A builder of small six-axis robots for wet food and pharmacy work needs a servo motor unit for axis 5, the wrist pitch. The unit ends in a toothed pulley, and a belt takes the motion on to the joint's own reducer. The wrist must not drop when power fails.

The builder buys on a multi-year supply contract and stocks the same unit as a spare. A field technician swaps it whole. It goes in from inside the wrist, so the pulley must come off from the belt side without opening anything greased. The wrist's covers keep water out.

It is a middle-priced product: uptime counts for more than the lowest price. The maker builds small servo drives, with its own machining and winding. It has no gear-generating machine, and its winding needle needs 1.5 mm free between finished coils.

| Item | Target or limit |
|---|---|
| Yearly volume | 2,000 |
| Torque at pulley | 0.5 N m rated, 1.8 N m peak |
| Pulley speed | 3,250 rpm |
| Belt pull on pulley | 150 N |
| Holding torque at pulley, no power | at least 1.0 N m |
| Rotary play at pulley | at most 0.5° |
| Room, without loose leads | 200 mm along the wrist, 115 mm across it to the pulley's front, 48 mm thick |
| Mass | at most 1.2 kg |
| Air in the wrist | up to 45 °C |
| Cabinet | 325 V inverter link; 24 V output, down to 21.6 V; resolver input |
| Plugs | 4-way at 4.2 mm, 2-way at 3 mm, 9-way at 2.5 mm pitch |
| Insulation | withstand test of IEC 60034-1 |
| Wrist wall | 29 mm bore; two M4 screws from the belt side, diagonally opposite, 18 mm along and 12 mm across from its centre |
| Belt | AT3, 6 mm wide, 32-tooth pulley, middle 19.2 mm from the wall's inner face |

**Design reasoning**

**Turning the corner inside 115 mm**

The pulley's axis runs across the wrist, where I have 115 mm. At the pulley I need 0.5 N m at 3,250 rpm, about 170 W. A motor of that size with brake and resolver comes out near 139 mm long, so it can't lie on the pulley's axis. It has to lie along the wrist and turn the corner through gears.

A 1:1 bevel pair would be simplest, but the motor must then give the full 0.5 N m. That doubles its 52 mm iron stack, and the unit grows from 182 to about 234 mm, past the 200 mm limit. With 2:1 the rotor runs at 6,500 rpm and needs only half the torque. I take 10 and 20 teeth of module 1.25. The wheel is 25.7 mm over its tips and turns in a 26.6 mm room.

We can't generate curved teeth, so these are milled straight in 16MnCr5, case-hardened, then lapped as a pair. The price is more noise, and gears that can only be replaced in pairs. At peak the pinion sees 1.07 N m on a mean radius of 5.36 mm, or 200 N. Over 4 mm of face, a mean module of 1.07 and a form factor of 0.25, that is about 190 MPa at the tooth root, where case-hardened 16MnCr5 stands about 300 under reversing load. Flank pressure is still to be worked out.

**A motor for 48 mm**

The barrel is 42 mm across and the motor flange 42.5 mm. Inside is a stack of 104 sheets with six teeth, one coil on each, and a four-pole magnet rotor. Rated torque asks 0.29 / (2π × 0.0094² × 0.052), about 10 kPa of shear at the 18.8 mm bore, which is modest for a motor cooled only through its shell.

Each coil has 110 turns and 3.7 ohm. The 1.5 mm lane for the needle stays open between neighbours, and a film strip parts the phases there afterwards. I expect 0.32 N m per ampere. At 6,500 rpm that means a peak of about 178 V between lines, well under the 325 V link. At 0.9 A the hot copper loses 3 × 0.9² × 7.4 × 1.4 = 25 W.

That heat leaves through the barrel, so the stack is shrunk in with 0.07 mm of interference. Aluminium outgrows iron by 0.04 mm on 38 mm between 20 and 110 °C, so 0.03 mm remains when hot. A dowel backs up the fit.

The front rotor bearing is located and the rear one floats against a wave washer, because over the 104 mm between them the housing outgrows the shaft by 0.11 mm when hot.

**Carrying the belt, and letting the pulley go**

The belt runs beyond the end of the output shaft, so I want a bearing as close to it as possible. I put one inside the 29 mm pilot that locates the unit, and the other beside the bevel wheel, 39.5 mm away. The belt hangs 17.7 mm outside the outer one. That bearing then carries 150 × 57.2 / 39.5 = 217 N, and the gear adds about 14 N at rated torque. A 6901, rated at about 2.9 kN, lasts (2,900 / 231)³ million turns, some 10,000 hours at full speed and full pull. The 12 mm shaft sees about 16 MPa in bending from the belt.

The pulley's rims are 35 mm across and can't pass a 29 mm bore, so the pulley must come off first. One M8 screw with a wide flat head clamps pulley, seal sleeve and bearing ring against the shaft's body, and a flat carries the torque. The lip seal runs on the sleeve, which stays behind, so the grease stays in. With the screw out, nothing clamps the shaft in its outer bearing, so the unit must not be run like that.

**Holding when the power goes**

A brake on the output would need the full 1.0 N m. On the rotor it needs half, and there is room for a 36 mm one at the drive end. Six springs press a disc with two linings. Each spring has a rate of 3.1 N/mm and is compressed 3.38 mm, giving 10.6 N. Together they hold 2 × 0.4 × 63.6 N × 11.85 mm = 0.60 N m, or 1.2 N m at the pulley.

The 24 V coil lifts the armature across 0.12 mm. I estimate a pull of 105 N across 0.15 mm, hot and at 21.6 V. Zinc on the poles keeps the plate from clinging. There is no adjuster, so wear may widen the gap only as far as the magnet can still lift, about 0.23 mm. How many emergency stops that allows needs a wear test.

**How it is made**

The gear housing combines a square pad, a neck, a mounting flange and cored pockets, so it is die-cast in A380 with 1° of draft. Both output bearing seats are then bored in one set-up. It is the only part that I give a casting die.

Adapter, barrel and resolver housing are mostly round and are turned from 6061-T6; the rear shield is milled from plate. Shafts are turned from heat-treated 42CrMo4 and ground between centres. The sheets are stamped, since we need 208,000 a year. One mould makes the insulators for both ends of the stack. Bearings, seals, resolver, magnets, clips and plugs are bought.

**Putting it together**

The front bearing and the brake's coil body, springs and armature go into the front adapter first, then the rotor. Disc and cover plate slide over the magnets, so their openings are larger than the 18 mm rotor. Then come the pinion, the wound stator in its barrel, the rear shield, the resolver housing, and two long tie screws that close the motor. The resolver is turned to zero from the rear before dome and rubber cap go on.

The output shaft gets its wheel and inner bearing on the bench and enters the housing from the cover side. Two M3 screws join motor and gearhead. Shims set the mesh, and the cover closes after greasing.

Phase wires and thermistor leads leave through separate bushes at the rear, and the brake lead leaves through a notch at the front. All three leads lie strapped to the barrel. The earth wire is screwed to the rear shield.

**Against the brief**

- Rated and peak torque: to be tested. With 95% through the mesh and 0.03 N m lost in the seals I expect 0.52 and 2.0 N m. The rated figure has only 4% in hand. If it falls short, the stack must grow.
- Speed: to be tested under load; the no-load voltage allows it.
- Belt pull: met, with 231 N on the outer bearing and 16 MPa in the shaft beside it, M8 thread included. Tripled for notches that is 48 MPa, and 42CrMo4 stands over 400 in rotating bending.
- Holding: to be tested. I expect 1.2 N m if the linings keep a friction of 0.4.
- Play: to be tested, and the weakest point. The teeth are cut with 0.08 mm of play, 0.37° at the wheel's 12.5 mm pitch radius, and the shims take some of that out. But the pinion sits on a hexagon with 0.03 mm of clearance, which is worth another 0.6° at the pulley if its clamp slips. At peak the clamp needs 1.07 / (0.15 × 0.00375) = 1,900 N, and an M3 screw at 1.2 N m gives about 2,000 N. That is too close, so the hexagon must be bonded or lose its clearance before release. The flat under the pulley could add 0.35°, but there the M8 screw's 3.1 kN holds 3,100 × 0.15 × 0.0065, about 3 N m. The resolver sits on the rotor and can't see this play.
- Room: met, at 182 × 103 × 43 mm with the strap and its lock, against 200 × 115 × 48.
- Mass: met, at 1.06 kg of 1.2 allowed.
- 45 °C air: to be tested. I estimate 120 °C in a winding insulated for 155 °C, from the copper's 25 W alone. The brake coil's 10 W could make that 150 °C, past the thermistor's 140 °C trip. All losses, iron included, must be summed first, and the stack lengthened if need be.
- Insulation: to be tested. There is 3 mm of creepage from wire to iron at the stack's ends, and film all round each slot.
- Cabinet: to be tested, with the brake at 21.6 V.
- Plugs, wall and belt: met, with ways and pitches as given, a 28.97 mm pilot, M4 threads at 18 and 12 mm, and 32 AT3 teeth centred 19.2 mm from the wall. The plugs are unsealed and rely on the wrist's covers.
- Volume: 2,000 a year suits these processes. Price: not costed.

design.py (build123d, millimetres) builds the pieces and their assembly, and ends with product, the parts list, where each made piece names the folder of its shop programs. Its other words: bodies: what moves as one, the first standing still; joins: how the copies of a body hold; joints: a tree, each at 0 in the pose drawn; after: joints that move first; stops: copies that meet at the end of a range; couples: gears, screws, belts and cables; springs: their two ends; cables: drawn only; order: each copy with the way it comes from, and how far; show: about six seconds of the product at work; stands: false if it is held, hung or bolted down; mounted: what a wall, door or bench holds; part_of: the larger machine; in_place: wound, tied or threaded where it sits; yearly: how many are made in a year; spec: the ratings, loads, sizes and flows of such a product; drives: what moves each axis. Part 1 of 3:

FILE: design.py
"""Axis 5 drive of a small six-axis robot: brushless servo motor with holding brake and resolver
2:1 bevel gearhead and toothed pulley. The motor lies along y, the output shaft along x."""
from math import acos, asin, atan, cos, degrees, hypot, pi, radians, sin, tan

from build123d import *


# ---- General. A station is a distance from the point where the two shaft lines cross.
# A turned outline lists (diameter, z) or (diameter, z, chamfer), with z rising.
AXIS_HEIGHT = 21.5
EDGE, LEAD_IN = 0.3, 0.5
SLIP, BOND, PRESS, BEARING_FIT, SHRINK_FIT = 0.03, 0.06, 0.012, 0.01, 0.07   # on the diameter
SEAL_RAMP = 20   # degrees of the cone that leads a shaft into a lip seal, DIN 3760

# ---- Stations along the motor, toward its rear
FLANGE_AT, BARREL_AT, SHIELD_AT, RESOLVER_HOUSING_AT, CAP_AT = 21, 44.5, 126.5, 137, 150
FRONT_BEARING_AT, BRAKE_AT, STACK_AT, REAR_BEARING_AT, RESOLVER_AT = 25, 31, 63, 129.2, 138.2

# ---- Stations along the output shaft, toward the pulley
BODY_END, MOUNT_AT, MOUNT_FACE, PILOT_END, TEETH_AT, HEAD_FACE = -19, 49, 55, 66, 71, 74
ROOM_END, INNER_BEARING_AT, OUTER_BEARING_AT = 12, 14.5, 53.5

# ---- Bought parts: bore, outside, width
FRONT_BEARING, REAR_BEARING, INNER_BEARING, OUTER_BEARING = (7, 19, 6), (7, 17, 5), (12, 21, 5), (12, 24, 6)   # 607, 697, 6801, 6901
PINION_SEAL, OUTPUT_SEAL = (10, 18, 4), (15, 24, 5)   # lip seals of form A
WAVE_WASHER, END_DISC = (13, 16.7, 1), (4.3, 12, 2.5)
PINION_SHIM, WHEEL_SHIM = (6.05, 9, 0.3), (12.05, 15, 0.5)   # chosen to set contact pattern and backlash
TIE_WASHER, LOCK_WASHER = (2.7, 5, 0.5), (2.7, 5.5, 0.4)   # ISO 7092, DIN 6797 pressed flat
CLIP_T, CLIP_GROOVE_W, BEARING_CLIP_D, COVER_CLIP_D = 1.2, 1.3, 25.2, 30.4   # DIN 472 grooves for 24 and 29
CLIP_SHIM = (17, 23.9, 0.2)   # DIN 988, chosen to leave the pulley bearing no end play under its circlip
KEY_W, KEY_L, KEYSEAT_DEPTH, KEYWAY_DEPTH = 2, 6, 1.2, 1   # DIN 6885

# ---- Dowels (ISO 2338: diameter, length) clock adapter, stack and rear end to the barrel, all along its underside
DOWEL_ANGLE, DOWEL_PLAY = 255, 0.05
DOWEL_PRESS = 0.02   # only their fit keeps the two radial dowels in, so their holes are reamed under size; the rear one is shut in
FRONT_DOWEL, STACK_DOWEL, REAR_DOWEL = (2, 3), (3, 4), (2, 12)
FRONT_DOWEL_AT, STACK_DOWEL_AT, REAR_DOWEL_AT, REAR_DOWEL_R = 46, 112, 126.6, 19.2

# ---- Motor flange: two screws on one diagonal, the two tie screws on the other
BARREL_D, FLANGE_AF, FLANGE_T, CORNER_D, SHORT_CORNER_D = 42, 42.5, 3.5, 53, 47
FLANGE_PCD, FLANGE_ANGLES, FLANGE_HOLE, FLUTE_D, FLANGE_BLEND = 46, (45, 225), 3.4, 7.5, 0.8
TIE_PCD, TIE_ANGLES, TIE_HOLE, TIE_HEAD = 34.5, (135, 315), 2.9, (4.5, 2.5, 2, 1.3)   # head: across, high, key, socket depth
TIE_L, TIE_THREADED, TIE_SHANK = 115, 10, 2.2   # M2.5, rolled
SPIGOT_D, SPIGOT_L, REGISTER_D, FRONT_REGISTER_L, REGISTER_L = 25, 2.5, 40, 3.5, 1.6
FLANGE_THREAD_L, TIE_THREAD_L, BRAKE_THREAD_L, TIE_NOTCH_W, TIE_CHANNEL_D, TIE_CHANNEL_R = 5.3, 6.6, 5.3, 3.2, 4, 16.8

# ---- Gear housing
BODY_R, PAD_END, PAD_FOOT, PAD_BLENDS, DRAFT = 16.5, 14.5, 12, (1.5, 3), 1
NECK_D, NECK_BLEND, MOUNT_BLEND, RIB_W, RIB_SLOPE, PILOT_D = 31, 4, 1.5, 5, 3, 29
RIB_STEP, GUSSET_L, GUSSET_W, MOUNT_EDGE_R, MOUNT_PAD = 0.4, 3, 16, 0.8, (4.5, 0.3)   # a round pad on the flange's side: across, high
MOUNT_D, MOUNT_CORNER_R, MOUNT_THREAD, MOUNT_HOLES = 44, 2, 4, [(-18, 12), (18, -12)]   # M4, for screws from the belt side of the wrist
COVER_D, COVER_AT, COVER_T, ROOM_D, PASSAGE_D = 28, -16, 6, 26.6, 22
COVER_MOUTH_D, CORD_RAMP_D = 29, 28.8   # the cover's O-ring passes the circlip's groove unsqueezed, and a cone leads it into its seat
COVER_LEAD_IN, NECK_CORE_D, NECK_CORE_AT, PASSAGE_TAPER = 2.5, (21.3, 22.4), 21, 1.5   # neck and passage are cored, with draft
POCKET_WALL, POCKET_DEPTH, POCKET_DRAFT, BOSS_D = 2.4, 13, 2, 7   # the pad is cored out under the motor flange
CORD_D, CORD_GROOVE_D, CORD_GROOVE_W, COVER_THREAD_L = 1.5, 25.6, 2, 3   # the cord is squeezed by 20%
FACE_RING_D, FACE_CORD_D, FACE_GROOVE, PAD_LAND_D = 28, 1, (26.4, 29.2, 0.8), 30.4   # O-ring in the motor flange, squeezed by 20%

MODULE, PINION_TEETH, WHEEL_TEETH, FACE_WIDTH, PRESSURE_ANGLE = 1.25, 10, 20, 4, 20
ADDENDUM, DEDENDUM, SHIFT, BACKLASH = 0.9, 1.1, 0.3, 0.08   # the first three in modules
TIP_RELIEF, RELIEF_H = 0.02, 0.4
CONE_DISTANCE = MODULE * hypot(PINION_TEETH, WHEEL_TEETH) / 2
PINION_HUB_D, PINION_RAMP_D, PINION_BORE, PINION_NOSE, PINION_HOLE = PINION_SEAL[0], 8.4, 6, 9.2, 3.4
HEX_AF, HEX_AT, HEX_END, CHIP_ROOM, PINION_THREAD_L = 5, 14, 17.5, 0.8, 6   # a hexagon drives the pinion, an M3 screw clamps it
WHEEL_HUB_D, WHEEL_BORE, WHEEL_FLOOR, WHEEL_BACK, WHEEL_END = 14.5, 9, 6, 10.5, INNER_BEARING_AT
PINION_END = FRONT_BEARING_AT - PINION_SHIM[2]

# ---- Output shaft and pulley (AT3, for a belt 6 mm wide)
HEAD_D, HEAD_SOCKET, SOCKET_MOUTH_D, RECESS_D, LIP_D, LIP_T = 21.5, 4, 5.2, 23.5, 26.5, 0.5
SHAFT_D, SHAFT_BODY_D, SHAFT_END, SHAFT_TIP, FLAT_R, END_THREAD_L = OUTER_BEARING[0], 14.5, WHEEL_FLOOR + 0.5, 71, 5, 10
HEAD_T, SOCKET_L, PULLEY_SCREW, PULLEY_THREAD_L, THREAD_RELIEF = 2.5, 3, (8, 9), 10.5, (6.4, 2)   # M8; the relief is DIN 76
COLLAR_D, WEB_AT, SLEEVE_RAMP_D = 25.5, 67, 13.9
BELT_PITCH, PULLEY_TEETH, TEETH_W = 3, 32, 6.4
GROOVE_DEPTH, GROOVE_FLOOR_W, GROOVE_ANGLE, TOOTH_TIP_R, CORD_HEIGHT = 1, 1.6, 50, 0.2, 0.2   # AT3, ISO 17396
PULLEY_D = round(PULLEY_TEETH * BELT_PITCH / pi - 2 * CORD_HEIGHT, 2)
RIM_D, RIM_FLAT_D, RIM_T, RIM_FLARE, RIM_BORE = 35, 30, 0.76, 12, COLLAR_D + 0.1
SEAL_SLEEVE_AT = OUTER_BEARING_AT + OUTER_BEARING[2]
BEARING_CLIP_AT = SEAL_SLEEVE_AT + CLIP_SHIM[2]

# ---- Brake. Six springs of 10.6 N on two linings (friction 0.4, mean radius 11.9) hold 0.6 N m. The spacers are ground for a gap
# of 0.10 to 0.15. Hot and at 21.6 V the magnet pulls 105 N across 0.15; it lifts up to 0.23. The zinc on its poles keeps the
# armature from clinging when the current is cut
BRAKE_D, BRAKE_L, BRAKE_BORE, BRAKE_PCD, BRAKE_HOLE, BRAKE_PLAY, CLAMP_GAP = 36, 13, 10.5, 31, 2.7, 0.14, 0.2
COIL_GROOVE, BRAKE_LEAD_ANGLE, BRAKE_LEAD_W, BRAKE_LEAD_DEPTH = (17.2, 26, 10.5), 30, 3.2, 4   # inside, outside, depth
BRAKE_SCREW_ANGLES, SPRING_ANGLES = (105, 225, 345), range(0, 360, 60)   # the screws' heads lie between the end turns
SPRING_D, SPRING_WIRE, SPRING_COILS, SPRING_FREE, SPRING_POCKET_D, SPRING_POCKET_L = 3, 0.5, 13, 13.5, 3.2, 10
AIR_GAP, PLATE_T, ARMATURE_D, ARMATURE_BORE, COVER_PLATE_D, COVER_PLATE_BORE = 0.12, 2.5, 35.6, 10.5, 36.8, 21.4
DISC_D, DISC_T, LINING_BORE, LINING_T = 26.4, 1.52, 21, 0.6
POST_D, POST_L, POST_PLAY = 4, AIR_GAP + PLATE_T + DISC_T + 2 * LINING_T, 0.3
HUB_AF, HUB_CORNER_R, HUB_L, HUB_BORE, HUB_PLAY = 18.5, 3, 7, 9.5, 0.2   # disc and cover plate pass over the magnets; the hub's seat is the 607's shoulder
ARMATURE_AT, COVER_PLATE_AT = BRAKE_AT + BRAKE_L + AIR_GAP, BRAKE_AT + BRAKE_L + POST_L
DISC_AT = ARMATURE_AT + PLATE_T + LINING_T
HUB_AT = DISC_AT - 0.2

# ---- Stator: 6 teeth, one coil each. It is shrunk into the warm barrel, and is still 0.03 tight at 110 C
STATOR_D, STATOR_BORE, STATOR_STOP_D, SHEET_T, SHEETS, SLOTS = 38, 18.8, 37.4, 0.5, 104, 6
STACK_L, STACK_NOTCH_W = SHEETS * SHEET_T, STACK_DOWEL[0] + DOWEL_PLAY
TOOTH_W, SHOE_R, YOKE_R, SLOT_MOUTH, SLOT_CORNER_R, NEEDLE_LANE = 4.2, 10.2, 14.7, 2.4, 0.6, 1.5
LINER_T, LIP_END, WEDGE_T, WEDGE_START, WEDGE_R = 0.25, 4.9, 0.35, 2.7, 1   # lip and wedge overlap from 2.7 to 4.9 off the tooth's middle
INSULATOR_D, INSULATOR_T, INNER_WALL_H, OUTER_WALL_H, WALL_T, WALL_W = 37, 3, 3, 5.7, 1.3, 7   # 3 of creepage from wire to iron
STACK_PEG_D, BOARD_PEG_D, PEG_L, PEG_ANGLES = 2.4, 1, 1.5, (60, 300)
STACK_PEG_R = (TIE_PCD - STACK_NOTCH_W + STACK_PEG_D) / 2 + 0.05
COIL_SPAN, COIL_LEAD_D, COIL_LEADS = (SHOE_R + LINER_T + WEDGE_T, YOKE_R - LINER_T - 0.2), 0.5, [(11.4, -2), (11.4, 2)]
BOARD_D, BOARD_BORE, BOARD_T, BOARD_PEG_HOLE, COIL_PAD_HOLE, WIRE_PAD_HOLE = 36.6, 12, 1.6, 1.2, 0.8, 1
PAD_R, PHASE_PAD_ANGLES = 16.3, (199, 210, 221)
THERMISTOR, THERMISTOR_R, THERMISTOR_ANGLE = (4.5, 2, 1.6), 11.1, 240   # long, wide, thick; it is wound in under an end turn
LINER_L = STACK_L + 2 * INSULATOR_T   # liners and wedges run on through both end insulators
SEPARATOR_W, SEPARATOR_L, SEPARATOR_R = 3.9, LINER_L + 5, 12.25
STATOR_TURN = TIE_ANGLES[0]
BOARD_AT = STACK_AT + STACK_L + INSULATOR_T + OUTER_WALL_H
BOARD_PEG_R = YOKE_R + WALL_T / 2

# The winding gives 0.32 N m an ampere when hot. On the wrist 0.9 A (25 W) bring it to 120 C; its insulation is class F, 155 C.
COIL_OHMS, RATED_AMPS, PEAK_AMPS, TOP_RPM = 3.7, 0.9, 3.5, 6500

# ---- Rotor: 4 poles. The rings are bonded on unmagnetised; the finished rotor is magnetised in one shot, indexed by its
# resolver flat, with the poles skewed 30 degrees (one period of cogging) along the stack
CORE_D, COLLAR_ROTOR_D, COLLAR_ROTOR_L, SHOULDER_D, RESOLVER_STEP_D = 12, 14, 2.5, 9, 6
MAGNET_RINGS, MAGNET_D, SLEEVE_D, SLEEVE_T = 4, 17.4, 18, 0.25
ROTOR_AT, ROTOR_END, NUT_D = 14.3, 155.5, 3
RESOLVER_D, RESOLVER_L, RESOLVER_ROTOR, RESOLVER_GAP = 20, 15, (4, 11, 13), 0.25   # size 08
RESOLVER_FLAT_R, RESOLVER_FLAT_AT, SPANNER_HOLE, SPANNER_R = 1.6, 144, (1.5, 2), 7.9   # a pin spanner trims the stator to zero

# ---- Rear end
NOTCH_ANGLE, NOTCH_W, NOTCH_L = 33, 15, 6.5
OUTLET_H, OUTLET_R, REAR_FLANGE_T, REAR_EDGE = 14.5, 1.5, 2.5, 0.8
OUTLET_BLEND = 2   # the cutter rounds the foot of the shoulder
CUP_D, CUP_END, EARTH_R, EARTH_ANGLE = 26, 155, 17, 75
POWER_HOLE, POWER_HOLE_ANGLE, SIGNAL_AT, SIGNAL_ANGLE = 4.5, -15, 145, 30
LEAD_SLOT_W, LEAD_SLOT_AT = 5, 142.5   # open under the cap, so that the resolver slides in with its leads and can be turned to zero
SENSOR_HOLE, SENSOR_HOLE_ANGLE, SET_SCREW_AT, SET_SCREW_ANGLE, EARTH_THREAD_L = 3, 29, 146, 180, 6
POWER_BUSH, SENSOR_BUSH, BUSH_END = 3.4, 1.4, 130.3   # bores of the grommets, and their inner end
WIRE_ROOM_R, WIRE_ROOM_W, WIRE_ROOM_END = 15.5, 7, 131.2   # a pocket in the shield, where the wires bend to the grommets
SNAP_AT, SNAP_W, SNAP_D, CUP_PILOT_L, CUP_PILOT_BORE = 150.8, 1.6, 25.2, 1.8, 12.5
CAP_D, CAP_L, CAP_CROWN, CAP_EYE = 30, 7, 1.2, 19.6
DOME_T, DOME_D, DOME_SHOULDER, DOME_H = 0.46, 18, 2.2, 4.2
REAR_FACE = RESOLVER_HOUSING_AT + REAR_FLANGE_T

# ---- Leads
POWER_D, BRAKE_LEAD_D, SIGNAL_D, PHASE_WIRE, THIN_WIRE, RESOLVER_WIRE = 3.8, 3.2, 5, 1.3, 0.9, 0.6
STRAP_AT, STRAP_W, STRAP_T = 109.5, 7, 0.5
UNDER_STRAP = [(BRAKE_LEAD_D, 24), (SIGNAL_D, 9), (POWER_D, -5), (BRAKE_LEAD_D, -17)]   # each lead and its angle on the barrel
LUG_T, LUG_ANGLE, LUG_BARREL_D, LUG_L, CRIMP_SEAM = 0.5, -28, 3.2, 10, 0.8
POWER_PLUG, BRAKE_PLUG, SIGNAL_PLUG = (2, 2, 4.2, 32), (2, 1, 3, 24), (3, 3, 2.5, 18)   # columns, rows, pitch, length
PLUG_WALL, PLUG_ENTRY, SHROUD_L, PLUG_LIP = 1.2, 3, 3, (0.8, 1.5)


# ================================================================ helpers
def polar(radius, angle):
    return radius * cos(radians(angle)), radius * sin(radians(angle))


def chamfered(outline, inside=False):
    """The corner points (radius, z) of a turned outline, its chamfers worked in."""
    points = [Vector(p[0] / 2, p[1]) for p in outline]
    face = Vector(1 if inside else -1, 0)
    line, corners = [points[0] + face, *points, points[-1] + face], []
    for before, at, after, given in zip(line, line[1:], line[2:], outline):
        corners += [at + (to - at).normalized() * given[2] for to in (before, after)] if len(given) > 2 else [at]
    return [(p.X, p.Y) for p in corners]


def half_section(outside, inside=None):
    """The face that is revolved about z to give a turned piece."""
    outer = chamfered(outside)
    inner = chamfered(inside, True) if inside else [(0, outer[0][1]), (0, outer[-1][1])]
    return Face(Wire.make_polygon([(r, 0, z) for r, z in outer + inner[::-1]]))


def bore_section(inside):
    return half_section([(2 * r, z) for r, z in chamfered(inside, True)])


def ring_section(bore, outside, width, z=0):
    return half_section([(outside, z), (outside, z + width)], [(bore, z), (bore, z + width)] if bore else None)


def drilled(d, depth, z=0, way=-1, thread=None):
    """Half section of a blind hole with its drill point, from z along way; thread: (diameter, length)."""
    steps = [(thread[0] / 2, 0), (thread[0] / 2, thread[1]), (d / 2, thread[1])] if thread else [(d / 2, 0)]
    return Face(Wire.make_polygon([(r, 0, z + way * h) for r, h in [(0, 0), *steps, (d / 2, depth), (0, depth + 0.3 * d)]]))


PITCH = {2.5: 0.45, 3: 0.5, 4: 0.7, 8: 1.25}


def drill_depth(d, length):
    return length + 2 * PITCH[d]


def tapped_hole(d, length):
    """A blind tapped hole, downward from z = 0."""
    return Solid.revolve(drilled(d - PITCH[d], drill_depth(d, length), thread=(d, length)), 360, Axis.Z)


def around(radius, angles, z=0):
    return [Location((*polar(radius, a), z), (0, 0, a)) for a in angles]


def keyseat(shaft_d, z):
    """A closed keyseat on the +x side of a shaft, its middle at z."""
    with BuildSketch(Plane((shaft_d / 2 - KEYSEAT_DEPTH, 0, z), x_dir=(0, 0, 1), z_dir=(1, 0, 0))) as seat:
        SlotOverall(KEY_L, KEY_W)
    return seat.sketch


def keyway(bore):
    with BuildSketch() as way:
        Rectangle(bore / 2 + KEYWAY_DEPTH, KEY_W, align=(Align.MIN, Align.CENTER))
    return way.sketch


def notches(radius, angles, width):
    """Notches in a rim, their round ends on a circle."""
    with BuildSketch() as cuts, Locations(*around(radius + width, angles)):
        SlotCenterToCenter(2 * width, width)
    return cuts.sketch


def d_outline(d, flat):
    """A round hole with one flat, on +x."""
    with BuildSketch() as outline:
        Circle(d / 2)
        with Locations((flat, 0)):
            Rectangle(d, d, align=(Align.MIN, Align.CENTER), mode=Mode.SUBTRACT)
    return outline.sketch


def ramp_length(d, start):
    return (d - start) / 2 / tan(radians(SEAL_RAMP))


def radial(angle, z):
    """A plane on the axis whose normal points outward at an angle."""
    return Plane((0, 0, z), x_dir=(0, 0, 1), z_dir=(*polar(1, angle), 0))


def flange_outline():
    """The motor flange: a square with turned corners, one of them cut further back."""
    with BuildSketch() as outline:
        Circle(CORNER_D / 2)
        Rectangle(CORNER_D, CORNER_D, align=(Align.MAX, Align.MIN), mode=Mode.SUBTRACT)
        Circle(SHORT_CORNER_D / 2)
        Rectangle(FLANGE_AF, FLANGE_AF, mode=Mode.INTERSECT)
    return outline.sketch


def outlet_outline():
    """The rear end: round, with a square shoulder beside the leads."""
    with BuildSketch() as outline:
        Rectangle(BARREL_D / 2, OUTLET_H, align=Align.MIN)
        fillet(outline.vertices().group_by(Axis.X)[-1].sort_by(Axis.Y)[-1], OUTLET_R)
        Circle(BARREL_D / 2)
        fillet(outline.vertices().group_by(Axis.Y)[-1].sort_by(Axis.X)[0], OUTLET_BLEND)
    return outline.sketch


# ================================================================ gearhead
def housing_outside(stock=0.0):
    """The outer shape of the gear housing, with stock on its pad and mounting face. It parts at z = 0."""
    half, pad, face = FLANGE_AF / 2, -FLANGE_AT - stock, MOUNT_FACE + stock
    neck, lean = NECK_D / 2, BODY_R * tan(radians(DRAFT))
    with BuildSketch(Plane.YZ) as side:
        with BuildLine():
            Polyline((0, BODY_R), (-PAD_FOOT, BODY_R), (-PAD_END, half), (pad, half), (pad, -half), (-PAD_END, -half), (-PAD_FOOT, -BODY_R), (0, -BODY_R))
            ThreePointArc((0, -BODY_R), (BODY_R, 0), (0, BODY_R))
        make_face()
        for y, radius in zip((PAD_END, PAD_FOOT), PAD_BLENDS):
            fillet(side.vertices().filter_by_position(Axis.X, -y - 0.1, -y + 0.1), radius)
    with BuildSketch() as plan:
        Polygon((-half, -CORNER_D), (half, -CORNER_D), (half, CORNER_D), (BODY_END, CORNER_D), (BODY_END, -PAD_FOOT), (-half, -PAD_END), align=None)
    with BuildSketch() as neck_section:
        with BuildLine():
            start, end = half - 0.7, MOUNT_AT + 0.5
            Polyline((start, neck + NECK_BLEND), (start, 0), (end, 0), (end, neck + MOUNT_BLEND))
            RadiusArc((end, neck + MOUNT_BLEND), (end - MOUNT_BLEND, neck), MOUNT_BLEND)
            Line((end - MOUNT_BLEND, neck), (start + NECK_BLEND, neck))
            RadiusArc((start + NECK_BLEND, neck), (start, neck + NECK_BLEND), NECK_BLEND)
        make_face()
    with BuildSketch(Plane.YZ.offset(half - 1)) as rib:
        Rectangle(RIB_W + 2 * RIB_SLOPE, 2 * (BODY_R - RIB_STEP))
        chamfer(rib.vertices(), RIB_SLOPE)
    with BuildSketch() as gusset:   # the flange's top widens toward the rib
        root = MOUNT_AT + 2 * MOUNT_EDGE_R
        Polygon((root, -GUSSET_W / 2), (root, GUSSET_W / 2), (MOUNT_AT - GUSSET_L, RIB_W / 2), (MOUNT_AT - GUSSET_L, -RIB_W / 2), align=None)
    with BuildSketch(Plane.YZ.offset(MOUNT_AT - 1)) as mount:   # two square corners for the screws, two round ones
        r, y = MOUNT_D / 2, (MOUNT_D**2 / 4 - BODY_R**2) ** 0.5
        with BuildLine():
            for s in (1, -1):
                Polyline((s * y, s * BODY_R), (-s * (r - lean), s * BODY_R), (-s * r, 0))
                RadiusArc((-s * r, 0), (-s * y, -s * BODY_R), -r)
        make_face()
        fillet([v for v in mount.vertices() if hypot(v.X, v.Y) > r + 1], MOUNT_CORNER_R)
    with BuildSketch(Plane.XZ) as mount_edge:
        Polygon((MOUNT_AT - lean, 0), (MOUNT_AT + lean, -2 * BODY_R), (face, -2 * BODY_R), (face, 2 * BODY_R), (MOUNT_AT + lean, 2 * BODY_R), align=None)
    with BuildPart() as flange:
        extrude(mount.sketch, face - MOUNT_AT + 2, dir=(1, 0, 0))
        extrude(mount_edge.sketch, MOUNT_D, both=True, mode=Mode.INTERSECT)
        chamfer(flange.faces().sort_by(Axis.X)[-1].edges(), LEAD_IN + stock)
        fillet([e for f in flange.faces().sort_by(Axis.X)[:2] for e in f.edges() if abs(e.center().Z) > 1], MOUNT_EDGE_R)
        with BuildSketch(Plane.XZ.offset(r + MOUNT_PAD[1])), Locations(((MOUNT_AT + MOUNT_FACE) / 2, 0)):
            Circle(MOUNT_PAD[0] / 2)
        extrude(amount=-1)
    with BuildPart() as body:
        extrude(plan.sketch, half + 1, both=True, taper=DRAFT)
        extrude(Plane.XZ * flange_outline(), CORNER_D, both=True, mode=Mode.INTERSECT)
        revolve(neck_section.sketch, Axis.X)
        extrude(side.sketch, PILOT_END, both=True, mode=Mode.INTERSECT)
        extrude(rib.sketch, MOUNT_AT - half + 2, dir=(1, 0, 0))
        extrude(gusset.sketch, BODY_R, both=True, taper=DRAFT)
        add(flange.part)
    return body.part


PILOT = [(PILOT_D - SLIP, MOUNT_FACE), (PILOT_D - SLIP, PILOT_END, LEAD_IN)]
PULLEY_SEAT_D = OUTER_BEARING[1] - PRESS   # N7; the wheel's bearing floats in an H7 seat
BEARING_GROOVE_AT, CORD_RAMP_AT = BEARING_CLIP_AT + CLIP_T - CLIP_GROOVE_W, COVER_AT + 0.05
CORD_RAMP = [(CORD_RAMP_D, CORD_RAMP_AT), (COVER_D, CORD_RAMP_AT + ramp_length(CORD_RAMP_D, COVER_D))]
OUTPUT_BORE = [(COVER_MOUTH_D + 2 * COVER_LEAD_IN, -FLANGE_AF / 2), (COVER_MOUTH_D, COVER_LEAD_IN - FLANGE_AF / 2), (COVER_MOUTH_D, CORD_RAMP_AT),
               *CORD_RAMP, (COVER_D, COVER_AT + COVER_T),
               (ROOM_D, COVER_AT + COVER_T), (ROOM_D, ROOM_END),
               (INNER_BEARING[1], ROOM_END, LEAD_IN), (INNER_BEARING[1], NECK_CORE_AT), (NECK_CORE_D[0], NECK_CORE_AT), (NECK_CORE_D[1], OUTER_BEARING_AT),
               (PULLEY_SEAT_D, OUTER_BEARING_AT), (PULLEY_SEAT_D, PILOT_END - LEAD_IN), (PULLEY_SEAT_D + 2 * LEAD_IN, PILOT_END)]
MOTOR_BORE = [(PASSAGE_D - PASSAGE_TAPER, 0), (PASSAGE_D, FLANGE_AT - SPIGOT_L - 0.3), (SPIGOT_D, FLANGE_AT - SPIGOT_L - 0.3),
              (SPIGOT_D, FLANGE_AT - LEAD_IN), (SPIGOT_D + 2 * LEAD_IN, FLANGE_AT)]


def pad_pocket():
    """A ring between spigot seat and rim, which goes deeper in the corners, down to the wall round the output bore."""
    with BuildSketch(Plane.XZ.offset(FLANGE_AT + 1)) as ring:
        add(offset(flange_outline(), -POCKET_WALL, mode=Mode.PRIVATE))
        Circle(PAD_LAND_D / 2, mode=Mode.SUBTRACT)
        with Locations(*around(FLANGE_PCD / 2, FLANGE_ANGLES)):
            Circle(BOSS_D / 2, mode=Mode.SUBTRACT)
    with BuildSketch(Plane.YZ) as side:
        half = [(-CORNER_D, FLANGE_AF / 2), (-PAD_END - POCKET_WALL, FLANGE_AF / 2 - POCKET_WALL), (-PAD_FOOT - 1.5, BODY_R - POCKET_WALL), (0, BODY_R - POCKET_WALL - 0.5)]
        Polygon(*[(y, -z) for y, z in half], *half[::-1], align=None)
    with BuildSketch() as plan:   # behind the pad it steps in with the body's end
        edge, end = POCKET_WALL - FLANGE_AF / 2, BODY_END + POCKET_WALL + 0.4
        Polygon((edge, -CORNER_D), (CORNER_D, -CORNER_D), (CORNER_D, 0), (end + 0.4, 0), (end, -PAD_FOOT - 1), (edge + 0.4, -PAD_END - 1.5), (edge, -FLANGE_AT), align=None)
    room, seat = ROOM_D + 2 * POCKET_WALL + 1, INNER_BEARING[1] + 2 * POCKET_WALL
    with BuildPart() as pocket:
        extrude(ring.sketch, -POCKET_DEPTH - 1, taper=POCKET_DRAFT)
        extrude(side.sketch, CORNER_D, both=True, mode=Mode.INTERSECT)
        extrude(plan.sketch, CORNER_D, both=True, mode=Mode.INTERSECT)
        Box(BODY_R, 2 * PAD_END, CORNER_D, mode=Mode.SUBTRACT)
        revolve(Plane.YZ * half_section([(room, -CORNER_D), (room, ROOM_END), (seat, ROOM_END + POCKET_WALL), (seat, CORNER_D)]), Axis.X, mode=Mode.SUBTRACT)
    return pocket.part


def make_gear_housing():
    with BuildPart() as p:
        add(housing_outside())
        add(pad_pocket(), mode=Mode.SUBTRACT)
        revolve(Plane.YZ * half_section(PILOT), Axis.X)
        revolve(Plane.YZ * half_section(OUTPUT_BORE), Axis.X, mode=Mode.SUBTRACT)
        revolve(Plane.XZ * half_section(MOTOR_BORE), Axis.Y, mode=Mode.SUBTRACT)
        revolve(Plane.YZ * ring_section(0, BEARING_CLIP_D, CLIP_GROOVE_W, BEARING_GROOVE_AT), Axis.X, mode=Mode.SUBTRACT)
        revolve(Plane.YZ * ring_section(0, COVER_CLIP_D, CLIP_GROOVE_W, CORD_RAMP_AT - CLIP_GROOVE_W), Axis.X, mode=Mode.SUBTRACT)
        with Locations(Plane.YZ.offset(MOUNT_FACE)), Locations(*MOUNT_HOLES):
            CounterSinkHole(MOUNT_THREAD / 2, MOUNT_THREAD / 2 + EDGE, MOUNT_FACE - MOUNT_AT + 1, 90)
        with Locations(Plane.XZ), Locations(*around(FLANGE_PCD / 2, FLANGE_ANGLES, FLANGE_AT)):
            add(tapped_hole(3, FLANGE_THREAD_L), mode=Mode.SUBTRACT)
    return p.part


COVER_OUTSIDE = [(COVER_D - SLIP, 0, EDGE), (COVER_D - SLIP, COVER_T, EDGE)]
COVER_GROOVE_AT = (COVER_T - CORD_GROOVE_W) / 2 - 0.5


def make_gear_cover():
    with BuildPart() as p:
        revolve(half_section(COVER_OUTSIDE), Axis.Z)
        revolve(ring_section(CORD_GROOVE_D, COVER_D, CORD_GROOVE_W, COVER_GROOVE_AT), Axis.Z, mode=Mode.SUBTRACT)
        with Locations(Rot(180, 0, 0)):   # a blind thread to draw it out by
            add(tapped_hole(3, COVER_THREAD_L), mode=Mode.SUBTRACT)
    return p.part


def cone_angle(teeth):
    return asin(MODULE * teeth / 2 / CONE_DISTANCE)


def tooth_heights(teeth):
    """Tip and root at the heel, in mm from the pitch cone. The pinion's teeth are shifted out, the wheel's in."""
    shift = SHIFT if teeth == PINION_TEETH else -SHIFT
    return MODULE * (ADDENDUM + shift), -MODULE * (DEDENDUM - shift)


def cone_point(teeth, height, toe=False):
    """(diameter, z) on the back cone or the front cone, height above the pitch cone; the apex is the origin."""
    angle, size = cone_angle(teeth), 1 - toe * FACE_WIDTH / CONE_DISTANCE
    return 2 * size * (CONE_DISTANCE * sin(angle) + height * cos(angle)), size * (CONE_DISTANCE * cos(angle) - height * sin(angle))


def flank_ray(teeth, height):
    """The line from the apex along one flank of the gap on +x, at a height: a spherical involute, eased at the tip."""
    pitch = cone_angle(teeth)
    base, angle = asin(sin(pitch) * cos(radians(PRESSURE_ANGLE))), pitch + atan(height / CONE_DISTANCE)
    unrolled = lambda a: acos(cos(a) / cos(base)) / sin(base) - acos(tan(base) / tan(a)) if a > base else 0
    thickness = MODULE * pi / 2 + 2 * (tooth_heights(teeth)[0] - MODULE * ADDENDUM) * tan(radians(PRESSURE_ANGLE)) - BACKLASH / 2
    relief = TIP_RELIEF * max(1 + (height - tooth_heights(teeth)[0]) / RELIEF_H, 0) ** 2
    turn = pi / teeth - (thickness - 2 * relief) / (MODULE * teeth) - unrolled(pitch) + unrolled(angle)
    return Vector(sin(angle) * cos(turn), sin(angle) * sin(turn), cos(angle))


def tooth_gap(teeth):
    tip, root = tooth_heights(teeth)
    along = Vector(sin(cone_angle(teeth)), 0, cos(cone_angle(teeth)))
    rays = [flank_ray(teeth, root + (tip + 0.1 - root) * k / 12) for k in range(13)]
    sections = []
    for distance in (CONE_DISTANCE - FACE_WIDTH - 0.8, CONE_DISTANCE + 0.2):
        left = [ray * (distance / ray.dot(along)) for ray in rays]
        right = [Vector(p.X, -p.Y, p.Z) for p in left]
        above = Vector(along.Z, 0, -along.X) * (distance / 20)
        sections.append(Wire([Edge.make_spline(left), *Wire.make_polygon([left[-1], left[-1] + above, right[-1] + above, right[-1]], close=False).edges(),
                              Edge.make_spline(right[::-1]), Edge.make_line(right[0], left[0])]))
    return Solid.make_loft(sections, ruled=True)


def on_cone(teeth, toe, z=None, d=None):
    """Where the back or front cone reaches a z or a diameter."""
    (d0, z0), (d1, z1) = cone_point(teeth, 0, toe), cone_point(teeth, 1, toe)
    return (d0 + (d1 - d0) * (z - z0) / (z1 - z0), z) if d is None else (d, z0 + (z1 - z0) * (d - d0) / (d1 - d0))


def tip_cone(teeth):
    return [cone_point(teeth, tooth_heights(teeth)[0], toe) for toe in (True, False)]


PINION_TIP = tip_cone(PINION_TEETH)[1]
PINION_OUTSIDE = [(PINION_TIP[0] * PINION_NOSE / PINION_TIP[1], PINION_NOSE), PINION_TIP, on_cone(PINION_TEETH, False, d=PINION_HUB_D),
                  (PINION_HUB_D, PINION_END - ramp_length(PINION_HUB_D, PINION_RAMP_D)), (PINION_RAMP_D, PINION_END)]
PINION_INSIDE = [(PINION_HOLE, PINION_NOSE), (PINION_HOLE, HEX_AT - CHIP_ROOM), (HEX_AF, HEX_AT - CHIP_ROOM), (HEX_AF, HEX_END - EDGE),
                 (PINION_BORE, HEX_END - EDGE), (PINION_BORE, PINION_END, EDGE)]
WHEEL_OUTSIDE = [*tip_cone(WHEEL_TEETH), on_cone(WHEEL_TEETH, False, z=WHEEL_BACK), (WHEEL_HUB_D, WHEEL_BACK, LEAD_IN), (WHEEL_HUB_D, WHEEL_END, EDGE)]
WHEEL_INSIDE = [on_cone(WHEEL_TEETH, True, z=WHEEL_FLOOR), (WHEEL_BORE, WHEEL_FLOOR), (WHEEL_BORE, WHEEL_END, EDGE)]


def make_bevel_pinion():
    with BuildPart() as p:
        revolve(half_section(PINION_OUTSIDE, PINION_INSIDE), Axis.Z)
        with PolarLocations(0, PINION_TEETH):
            add(tooth_gap(PINION_TEETH), mode=Mode.SUBTRACT)
        with BuildSketch(Plane.XY.offset(HEX_AT)):
            RegularPolygon(HEX_AF / 2, 6, major_radius=False)
        extrude(amount=HEX_END - HEX_AT, mode=Mode.SUBTRACT)
    return p.part


def make_bevel_wheel():
    with BuildPart() as p:
        revolve(half_section(WHEEL_OUTSIDE, WHEEL_INSIDE), Axis.Z)
        with PolarLocations(0, WHEEL_TEETH):
            add(tooth_gap(WHEEL_TEETH), mode=Mode.SUBTRACT)
        extrude(keyway(WHEEL_BORE), WHEEL_END, mode=Mode.SUBTRACT)
    return p.part


def from_station(station, outline):
    return [(p[0], p[1] - station, *p[2:]) for p in outline]


# Wheel and inner bearing are fixed to the shaft on the bench, and go into the housing with it. The pulley screw then clamps
# pulley, seal sleeve, outer bearing and shim against the shaft's body.
BODY_FROM, BODY_TO = INNER_BEARING_AT + INNER_BEARING[2], OUTER_BEARING_AT - WHEEL_SHIM[2]
OUTPUT_SHAFT = from_station(SHAFT_END, [
    (WHEEL_BORE - BEARING_FIT, SHAFT_END, EDGE), (WHEEL_BORE - BEARING_FIT, INNER_BEARING_AT + 0.3), (SHAFT_D + BEARING_FIT, INNER_BEARING_AT + 0.3, EDGE),
    (SHAFT_D + BEARING_FIT, BODY_FROM), (SHAFT_BODY_D, BODY_FROM, 0.2), (SHAFT_BODY_D, BODY_TO, 0.2),
    (SHAFT_D - BEARING_FIT, BODY_TO), (SHAFT_D - BEARING_FIT, SHAFT_TIP, LEAD_IN)])
WHEEL_KEY_AT, FLAT_AT = (SHAFT_END + WHEEL_END) / 2, WEB_AT - 0.5


def make_output_shaft():
    with BuildPart() as p:
        revolve(half_section(OUTPUT_SHAFT), Axis.Z)
        with Locations((0, 0, SHAFT_TIP - SHAFT_END)):
            add(tapped_hole(PULLEY_SCREW[0], PULLEY_THREAD_L), mode=Mode.SUBTRACT)
        with Locations(Rot(180, 0, 0)):
            add(tapped_hole(4, END_THREAD_L), mode=Mode.SUBTRACT)
        extrude(keyseat(WHEEL_BORE, WHEEL_KEY_AT - SHAFT_END), KEY_W, mode=Mode.SUBTRACT)
        with Locations((FLAT_R, 0, FLAT_AT - SHAFT_END)):
            Box(SHAFT_D, SHAFT_D, SHAFT_D, align=(Align.MIN, Align.CENTER, Align.MIN), mode=Mode.SUBTRACT)
    return p.part


PULLEY_SCREW_OUTSIDE = [(PULLEY_SCREW[0], -PULLEY_SCREW[1], 0.8), (PULLEY_SCREW[0], -THREAD_RELIEF[1]), (THREAD_RELIEF[0], -THREAD_RELIEF[1]),
                        (THREAD_RELIEF[0], 0), (HEAD_D, 0), (HEAD_D, HEAD_T, LEAD_IN)]


def make_pulley_screw():
    """Its flat head is the floor of the pulley's recess."""
    with BuildPart() as p:
        revolve(half_section(PULLEY_SCREW_OUTSIDE), Axis.Z)
        revolve(drilled(HEAD_SOCKET, SOCKET_L + LEAD_IN, HEAD_T), Axis.Z, mode=Mode.SUBTRACT)
        with Locations((0, 0, HEAD_T)):
            Cone(0, SOCKET_MOUTH_D / 2, SOCKET_MOUTH_D / 2, align=(Align.CENTER, Align.CENTER, Align.MAX), mode=Mode.SUBTRACT)
        with BuildSketch(Plane.XY.offset(HEAD_T)):
            RegularPolygon(HEAD_SOCKET / 2, 6, major_radius=False)
        extrude(amount=-SOCKET_L, mode=Mode.SUBTRACT)
    return p.part


END_DISC_OUTSIDE = [(END_DISC[1], 0, EDGE), (END_DISC[1], END_DISC[2])]


def make_end_disc():
    with BuildPart() as p:
        revolve(half_section(END_DISC_OUTSIDE), Axis.Z)
        Hole(END_DISC[0] / 2)
    return p.part


PULLEY_HOLE = 2 * FLAT_R - 0.2   # drilled for the broach


def pulley_bore():
    return d_outline(SHAFT_D + BEARING_FIT, FLAT_R + BEARING_FIT)


def pulley_outlines(staked=True):
    """Outside and inside of the pulley. Its two collars are longer before they are staked over the rims."""
    d = LIP_D if staked else COLLAR_D
    lip = LIP_T * (LIP_D**2 - RECESS_D**2) / (d**2 - RECESS_D**2)
    rear, front = TEETH_AT - RIM_T, TEETH_AT + TEETH_W + RIM_T
    outside = [(RECESS_D, WEB_AT, EDGE), (RECESS_D, rear - lip), (d, rear - lip),
               *[(d, rear), (COLLAR_D, rear)] * staked, (COLLAR_D, TEETH_AT), (PULLEY_D, TEETH_AT), (PULLEY_D, TEETH_AT + TEETH_W), (COLLAR_D, TEETH_AT + TEETH_W),
               *[(COLLAR_D, front), (d, front)] * staked, (d, front + lip)]
    inside = [(PULLEY_HOLE, WEB_AT), (PULLEY_HOLE, HEAD_FACE - HEAD_T), (HEAD_D + 0.2, HEAD_FACE - HEAD_T), (HEAD_D + 0.2, HEAD_FACE), (RECESS_D, HEAD_FACE), (RECESS_D, front + lip)]
    return from_station(WEB_AT, outside), from_station(WEB_AT, inside)


def pulley_teeth():
    floor, flare = PULLEY_D / 2 - GROOVE_DEPTH, tan(radians(GROOVE_ANGLE / 2))
    with BuildSketch() as teeth:
        Circle(PULLEY_D / 2)
        with PolarLocations(floor, PULLEY_TEETH, start_angle=180 / PULLEY_TEETH):
            Polygon((0, GROOVE_FLOOR_W / 2), (0, -GROOVE_FLOOR_W / 2), (1.2, -GROOVE_FLOOR_W / 2 - 1.2 * flare), (1.2, GROOVE_FLOOR_W / 2 + 1.2 * flare), align=None, mode=Mode.SUBTRACT)
        fillet([v for v in teeth.vertices() if hypot(v.X, v.Y) > floor + GROOVE_DEPTH / 2], TOOTH_TIP_R)
    return teeth.sketch


def make_pulley(staked=True):
    outside, inside = pulley_outlines(staked)
    with BuildPart() as p:
        extrude(pulley_teeth(), outside[-1][1])
        revolve(half_section([(d + (d == PULLEY_D), *rest) for d, *rest in outside], inside), Axis.Z, mode=Mode.INTERSECT)
        extrude(pulley_bore(), outside[-1][1], mode=Mode.SUBTRACT)
    return p.part


TRACK_L = WEB_AT - SEAL_SLEEVE_AT
SEAL_SLEEVE_OUTSIDE = [(SLEEVE_RAMP_D, 0), (OUTPUT_SEAL[0], ramp_length(OUTPUT_SEAL[0], SLEEVE_RAMP_D)), (OUTPUT_SEAL[0], TRACK_L, EDGE)]
SEAL_SLEEVE_INSIDE = [(SHAFT_D, 0, EDGE), (SHAFT_D, TRACK_L, EDGE)]


def make_seal_sleeve():
    with BuildPart() as p:
        revolve(half_section(SEAL_SLEEVE_OUTSIDE, SEAL_SLEEVE_INSIDE), Axis.Z)
    return p.part


def rim_line(z=0, inner=RIM_BORE / 2, outer=RIM_D / 2):
    """One face of a pulley rim in section, z above the face that lies on the teeth."""
    knee = RIM_FLAT_D / 2 - z * tan(radians(RIM_FLARE / 2))
    return [(inner, z), (knee, z), (outer, z + (outer - knee) * tan(radians(RIM_FLARE)))]


def make_pulley_rim():
    with BuildPart() as p:
        with BuildSketch(Plane.XZ):
            Polygon(*rim_line(), *rim_line(RIM_T)[::-1], align=None)
        revolve(axis=Axis.Z)
    return p.part


# ================================================================ motor housing
ADAPTER_END = BARREL_AT + FRONT_REGISTER_L
ADAPTER_OUTSIDE = from_station(FLANGE_AT, [
    (SPIGOT_D - SLIP, FLANGE_AT - SPIGOT_L, LEAD_IN), (SPIGOT_D - SLIP, FLANGE_AT), (CORNER_D, FLANGE_AT), (CORNER_D, FLANGE_AT + FLANGE_T, EDGE),
    (BARREL_D, FLANGE_AT + FLANGE_T, FLANGE_BLEND), (BARREL_D, BARREL_AT, 0.2), (REGISTER_D - SLIP, BARREL_AT), (REGISTER_D - SLIP, ADAPTER_END, EDGE)])
BRAKE_FLOOR = BRAKE_AT - CLAMP_GAP   # the brake body is the front bearing's cap, and bears on its ring
PINION_SEAL_AT = FLANGE_AT - SPIGOT_L + LEAD_IN
ADAPTER_INSIDE = from_station(FLANGE_AT, [
    (PINION_SEAL[1], FLANGE_AT - SPIGOT_L, LEAD_IN), (PINION_SEAL[1], PINION_SEAL_AT + PINION_SEAL[2]), (16, PINION_SEAL_AT + PINION_SEAL[2]), (16, FRONT_BEARING_AT),
    (FRONT_BEARING[1], FRONT_BEARING_AT), (FRONT_BEARING[1], BRAKE_FLOOR, EDGE), (BRAKE_D, BRAKE_FLOOR), (BRAKE_D, ADAPTER_END, EDGE)])


def make_front_adapter():
    with BuildPart() as p:
        revolve(half_section(ADAPTER_OUTSIDE, ADAPTER_INSIDE), Axis.Z)
        extrude(flange_outline(), BARREL_AT, both=True, mode=Mode.INTERSECT)
        revolve(ring_section(*FACE_GROOVE), Axis.Z, mode=Mode.SUBTRACT)
        with Locations(*around(FLANGE_PCD / 2, FLANGE_ANGLES, FLANGE_T)):
            Cylinder(FLUTE_D / 2, BARREL_AT, align=(Align.CENTER, Align.CENTER, Align.MIN), mode=Mode.SUBTRACT)
            Cylinder(FLANGE_HOLE / 2, 3 * FLANGE_T, mode=Mode.SUBTRACT)
        with Locations(*around(TIE_CHANNEL_R, TIE_ANGLES, BRAKE_FLOOR - FLANGE_AT)):
            Cylinder(TIE_CHANNEL_D / 2, BARREL_AT, align=(Align.CENTER, Align.CENTER, Align.MIN), mode=Mode.SUBTRACT)
        with Locations(*around(BRAKE_D / 4, [NOTCH_ANGLE], BARREL_AT - FLANGE_AT)):   # the register is cut away under the barrel's notch
            Box(BARREL_D, NOTCH_W, BARREL_D, align=(Align.MIN, Align.CENTER, Align.MIN), mode=Mode.SUBTRACT)
        with Locations(*around(TIE_PCD / 2, TIE_ANGLES, BRAKE_FLOOR - FLANGE_AT)):
            add(tapped_hole(2.5, TIE_THREAD_L), mode=Mode.SUBTRACT)
        with Locations(*around(BRAKE_PCD / 2, BRAKE_SCREW_ANGLES, BRAKE_FLOOR - FLANGE_AT)):
            add(tapped_hole(2.5, BRAKE_THREAD_L), mode=Mode.SUBTRACT)
        with BuildSketch(radial(DOWEL_ANGLE, FRONT_DOWEL_AT - FLANGE_AT)):
            Circle((FRONT_DOWEL[0] - DOWEL_PRESS) / 2)
        extrude(amount=BARREL_D, mode=Mode.SUBTRACT)
    return p.part


BARREL_OUTSIDE = from_station(BARREL_AT, [(BARREL_D, BARREL_AT, 0.2), (BARREL_D, SHIELD_AT), (REGISTER_D - SLIP, SHIELD_AT), (REGISTER_D - SLIP, SHIELD_AT + REGISTER_L, EDGE)])
BARREL_INSIDE = from_station(BARREL_AT, [(REGISTER_D, BARREL_AT, EDGE), (REGISTER_D, ADAPTER_END + 0.2), (STATOR_STOP_D, ADAPTER_END + 0.2), (STATOR_STOP_D, STACK_AT),
                                         (STATOR_D, STACK_AT), (STATOR_D, SHIELD_AT + REGISTER_L, EDGE)])


BARREL_DOWEL_ANGLE = DOWEL_ANGLE - NOTCH_ANGLE
DOWEL_SLOTS = [(FRONT_DOWEL[0] + DOWEL_PLAY, 0, FRONT_DOWEL_AT + FRONT_DOWEL[0] / 2 + 0.2 - BARREL_AT),   # width, from, to
               (REAR_DOWEL[0] + DOWEL_PLAY, SHIELD_AT - BARREL_AT, SHIELD_AT + REGISTER_L - BARREL_AT)]


def notch_outline():
    with BuildSketch(Plane.YZ) as outline:
        RectangleRounded(NOTCH_W, 2 * NOTCH_L, NOTCH_L - 0.5)
    return outline.sketch


def make_barrel():
    """Its notch for the brake lead lies on +x."""
    with BuildPart() as p:
        revolve(half_section(BARREL_OUTSIDE, BARREL_INSIDE), Axis.Z)
        extrude(notch_outline(), BARREL_D, mode=Mode.SUBTRACT)
        for width, low, high in DOWEL_SLOTS:
            with Locations(*around(0, [BARREL_DOWEL_ANGLE], low)):
                Box(BARREL_D, width, high - low, align=(Align.MIN, Align.CENTER, Align.MIN), mode=Mode.SUBTRACT)
        with BuildSketch(radial(BARREL_DOWEL_ANGLE, STACK_DOWEL_AT - BARREL_AT)):
            Circle((STACK_DOWEL[0] - DOWEL_PRESS) / 2)
        extrude(amount=BARREL_D, mode=Mode.SUBTRACT)
    return p.part


SHIELD_L = RESOLVER_HOUSING_AT - SHIELD_AT
SHIELD_FLOOR = SHIELD_AT + REGISTER_L + 0.1
SHIELD_INSIDE = from_station(SHIELD_AT, [   # the rear bearing floats in a plain bore, pressed forward by the wave washer
    (REGISTER_D, SHIELD_AT, 0.2), (REGISTER_D, SHIELD_FLOOR), (REAR_BEARING[1], SHIELD_FLOOR, EDGE), (REAR_BEARING[1], RESOLVER_HOUSING_AT, EDGE)])
REAR_HOLES = [*[(TIE_HOLE, polar(TIE_PCD / 2, a)) for a in TIE_ANGLES], (POWER_HOLE, polar(PAD_R, POWER_HOLE_ANGLE)), (SENSOR_HOLE, polar(PAD_R, SENSOR_HOLE_ANGLE))]


def wire_room():
    with BuildSketch() as room:
        SlotArc(CenterArc((0, 0), WIRE_ROOM_R, POWER_HOLE_ANGLE, SENSOR_HOLE_ANGLE - POWER_HOLE_ANGLE, mode=Mode.PRIVATE), WIRE_ROOM_W)
    return room.sketch


def make_rear_shield():
    with BuildPart() as p:
        extrude(outlet_outline(), SHIELD_L)
        chamfer(p.edges().group_by(Axis.Z)[-1], EDGE)
        revolve(bore_section(SHIELD_INSIDE), Axis.Z, mode=Mode.SUBTRACT)
        for d, at in REAR_HOLES:
            with Locations(at):
                Cylinder(d / 2, 3 * SHIELD_L, mode=Mode.SUBTRACT)
        extrude(wire_room(), WIRE_ROOM_END - SHIELD_AT, dir=(0, 0, 1), mode=Mode.SUBTRACT)
        with Locations(polar(REAR_DOWEL_R, DOWEL_ANGLE)):
            Hole(REAR_DOWEL[0] / 2)
        with Locations(*around(EARTH_R, [EARTH_ANGLE], SHIELD_L)):
            add(tapped_hole(2.5, EARTH_THREAD_L), mode=Mode.SUBTRACT)
    return p.part

CUP_OUTSIDE = from_station(RESOLVER_HOUSING_AT, [(REAR_BEARING[1] - SLIP, RESOLVER_HOUSING_AT - CUP_PILOT_L, EDGE), (REAR_BEARING[1] - SLIP, RESOLVER_HOUSING_AT),
                                                 (CUP_D, RESOLVER_HOUSING_AT), (CUP_D, CUP_END, LEAD_IN)])
CUP_INSIDE = from_station(RESOLVER_HOUSING_AT, [(CUP_PILOT_BORE, RESOLVER_HOUSING_AT - CUP_PILOT_L), (CUP_PILOT_BORE, RESOLVER_AT), (RESOLVER_D, RESOLVER_AT), (RESOLVER_D, CUP_END, EDGE)])


DOWEL_SOCKET = (REAR_DOWEL[0] + DOWEL_PLAY, REAR_DOWEL_AT + REAR_DOWEL[1] + 0.2 - RESOLVER_HOUSING_AT)


def make_resolver_housing():
    with BuildPart() as p:
        extrude(outlet_outline(), REAR_FLANGE_T)
        chamfer(p.edges().group_by(Axis.Z)[-1], REAR_EDGE)
        Hole(CUP_D / 2 - 1)
        revolve(half_section(CUP_OUTSIDE, CUP_INSIDE), Axis.Z)
        revolve(ring_section(SNAP_D, CAP_D, SNAP_W, SNAP_AT - RESOLVER_HOUSING_AT), Axis.Z, mode=Mode.SUBTRACT)
        for d, at in [*REAR_HOLES, (TIE_HOLE, polar(EARTH_R, EARTH_ANGLE))]:
            with Locations(at):
                Cylinder(d / 2, 3 * REAR_FLANGE_T, mode=Mode.SUBTRACT)
        with Locations(polar(REAR_DOWEL_R, DOWEL_ANGLE)):
            Cylinder(DOWEL_SOCKET[0] / 2, 2 * DOWEL_SOCKET[1], mode=Mode.SUBTRACT)
        with Locations(*around(RESOLVER_D / 4, [SIGNAL_ANGLE], LEAD_SLOT_AT - RESOLVER_HOUSING_AT)):
            Box(CUP_D / 2, LEAD_SLOT_W, CUP_END - LEAD_SLOT_AT, align=(Align.MIN, Align.CENTER, Align.MIN), mode=Mode.SUBTRACT)
        with BuildSketch(radial(SET_SCREW_ANGLE, SET_SCREW_AT - RESOLVER_HOUSING_AT)):
            Circle(2.5 / 2)
        extrude(amount=CAP_D / 2, mode=Mode.SUBTRACT)
    return p.part


def make_tie_screw():
    across, high, key, socket = TIE_HEAD
    with BuildPart() as p:
        revolve(half_section([(2.5, -TIE_L, EDGE), (2.5, TIE_THREADED - TIE_L), (TIE_SHANK, TIE_THREADED - TIE_L), (TIE_SHANK, 0), (across, 0), (across, high, EDGE)]), Axis.Z)
        with BuildSketch(Plane.XY.offset(high)):
            RegularPolygon(key / 2, 6, major_radius=False)
        extrude(amount=-socket, mode=Mode.SUBTRACT)
    return p.part


DOME_SEAT = CUP_END + DOME_T - CAP_AT
BEAD_AT = SNAP_AT - CAP_AT
CAP_INSIDE = [(CUP_D + 0.2, 0), (CUP_D - 0.1, BEAD_AT - 0.3), (SNAP_D, BEAD_AT + 0.4), (SNAP_D, BEAD_AT + SNAP_W - 0.1), (CUP_D - 0.1, BEAD_AT + SNAP_W - 0.1),
              (CUP_D - 0.2, DOME_SEAT), (CAP_EYE + 3.4, DOME_SEAT), (CAP_EYE, DOME_SEAT + 1.7), (CAP_EYE, CAP_L + CAP_CROWN)]


def make_cap():
    """Rubber: a thumb pushes its bead into the groove of the resolver housing. It holds the dome's rim down."""
    with BuildPart() as p:
        revolve(half_section([(CAP_D, 0), (CAP_D - 0.25, CAP_L), (CAP_EYE + 1.5, CAP_L + CAP_CROWN)], CAP_INSIDE), Axis.Z)
        fillet(p.edges().filter_by(GeomType.CIRCLE).filter_by_position(Axis.Z, CAP_L - 0.1, CAP_L + 0.1), 0.8)
    return p.part


def dome_section(outer, rim=SNAP_D / 2):
    """All that lies under the dome's inner or outer face, down to 1 below its rim."""
    t = DOME_T * outer
    foot, shoulder = (DOME_D / 2 + 1.3 + 0.55 * t, t), (DOME_D / 2 + 0.45 * t, DOME_SHOULDER + 0.9 * t)
    with BuildSketch(Plane.XZ) as section:
        with BuildLine():
            Polyline((0, DOME_H + t), (0, -1), (rim, -1), (rim, t), foot, shoulder)
            TangentArc((0, DOME_H + t), shoulder, tangent=(1, 0))
        make_face()
        fillet(section.vertices().sort_by_distance(foot)[0], 1.7 - t)
        fillet(section.vertices().sort_by_distance(shoulder)[0], 1.5 + t)
    return section.sketch


def make_dome():
    with BuildPart() as p:
        revolve(dome_section(True), Axis.Z)
        revolve(dome_section(False, CUP_D), Axis.Z, mode=Mode.SUBTRACT)
    return p.part


# ================================================================ stator
def slot_outline(inset=0.0):
    """The slot between the teeth at 0 and 60 degrees, turned to lie on +x, without its mouth."""
    half = 180 / SLOTS
    corners = [Vector(SHOE_R + inset, TOOTH_W / 2 + inset), Vector(YOKE_R - inset, TOOTH_W / 2 + inset)]
    near, far = [c.rotate(Axis.Z, -half) for c in corners]
    with BuildSketch() as slot:
        Polygon(((SHOE_R + inset) / cos(radians(half)), 0), (near.X, near.Y), (far.X, far.Y), ((YOKE_R - inset) / cos(radians(half)), 0), (far.X, -far.Y), (near.X, -near.Y), align=None)
        fillet(slot.vertices().sort_by(Axis.X)[:-1].filter_by(lambda v: abs(v.Y) > 1), SLOT_CORNER_R - inset)
        fillet(slot.vertices().sort_by(Axis.X)[-1], SLOT_CORNER_R - inset)
    return slot.sketch


def stator_outline(outside):
    with BuildSketch() as outline:
        Circle(outside / 2)
        Circle(STATOR_BORE / 2, mode=Mode.SUBTRACT)
        with PolarLocations(0, SLOTS, start_angle=180 / SLOTS):
            add(slot_outline(), mode=Mode.SUBTRACT)
            Rectangle(YOKE_R, SLOT_MOUTH, align=(Align.MIN, Align.CENTER), mode=Mode.SUBTRACT)
    return outline.sketch


TOOTH_ANGLES = [360 * k // SLOTS for k in range(SLOTS)]


def make_lamination():
    """The notches behind its teeth take the tie screws, the stack's dowel and the insulators' pegs."""
    with BuildPart() as p:
        extrude(stator_outline(STATOR_D + SHRINK_FIT), SHEET_T)
        extrude(notches(TIE_PCD / 2, TOOTH_ANGLES, STACK_NOTCH_W), SHEET_T, mode=Mode.SUBTRACT)
    return p.part


def between_teeth(off, reach):
    """A triangle in the slot on +x, whose sides run along the two teeth, off their middles."""
    tip = off / sin(pi / SLOTS)
    return Face(Wire.make_polygon([(tip, 0), *[(tip + x, y) for x, y in (polar(reach, a) for a in (-180 / SLOTS, 180 / SLOTS))]]))


def liner_outline():
    """Lines the whole slot; its lips run on behind the shoes and stand over the edges of the mouth."""
    with BuildSketch() as outline:
        add(slot_outline())
        add(slot_outline(LINER_T), mode=Mode.SUBTRACT)
        add(between_teeth(LIP_END, YOKE_R - SHOE_R), mode=Mode.SUBTRACT)
    return outline.sketch


def wedge_outline():
    """Lies on both lips of a liner and shuts the slot's mouth."""
    with BuildSketch() as outline:
        for out, mode in ((WEDGE_T, Mode.ADD), (0, Mode.SUBTRACT)):
            hexagon = RegularPolygon(SHOE_R + LINER_T + out, SLOTS, major_radius=False, mode=Mode.PRIVATE).face()
            add(hexagon.fillet_2d(WEDGE_R + out, hexagon.vertices()), mode=mode)
        add(between_teeth(WEDGE_START, YOKE_R), mode=Mode.INTERSECT)
    return outline.sketch


def make_slot_liner():
    with BuildPart() as p:
        extrude(liner_outline(), LINER_L)
    return p.part


def make_slot_wedge():
    with BuildPart() as p:
        extrude(wedge_outline(), LINER_L)
    return p.part


def make_phase_separator():
    """A strip of film between the two coils of a slot."""
    with BuildPart() as p:
        Box(SEPARATOR_W, SEPARATOR_L, LINER_T, align=Align.MIN)
    return p.part
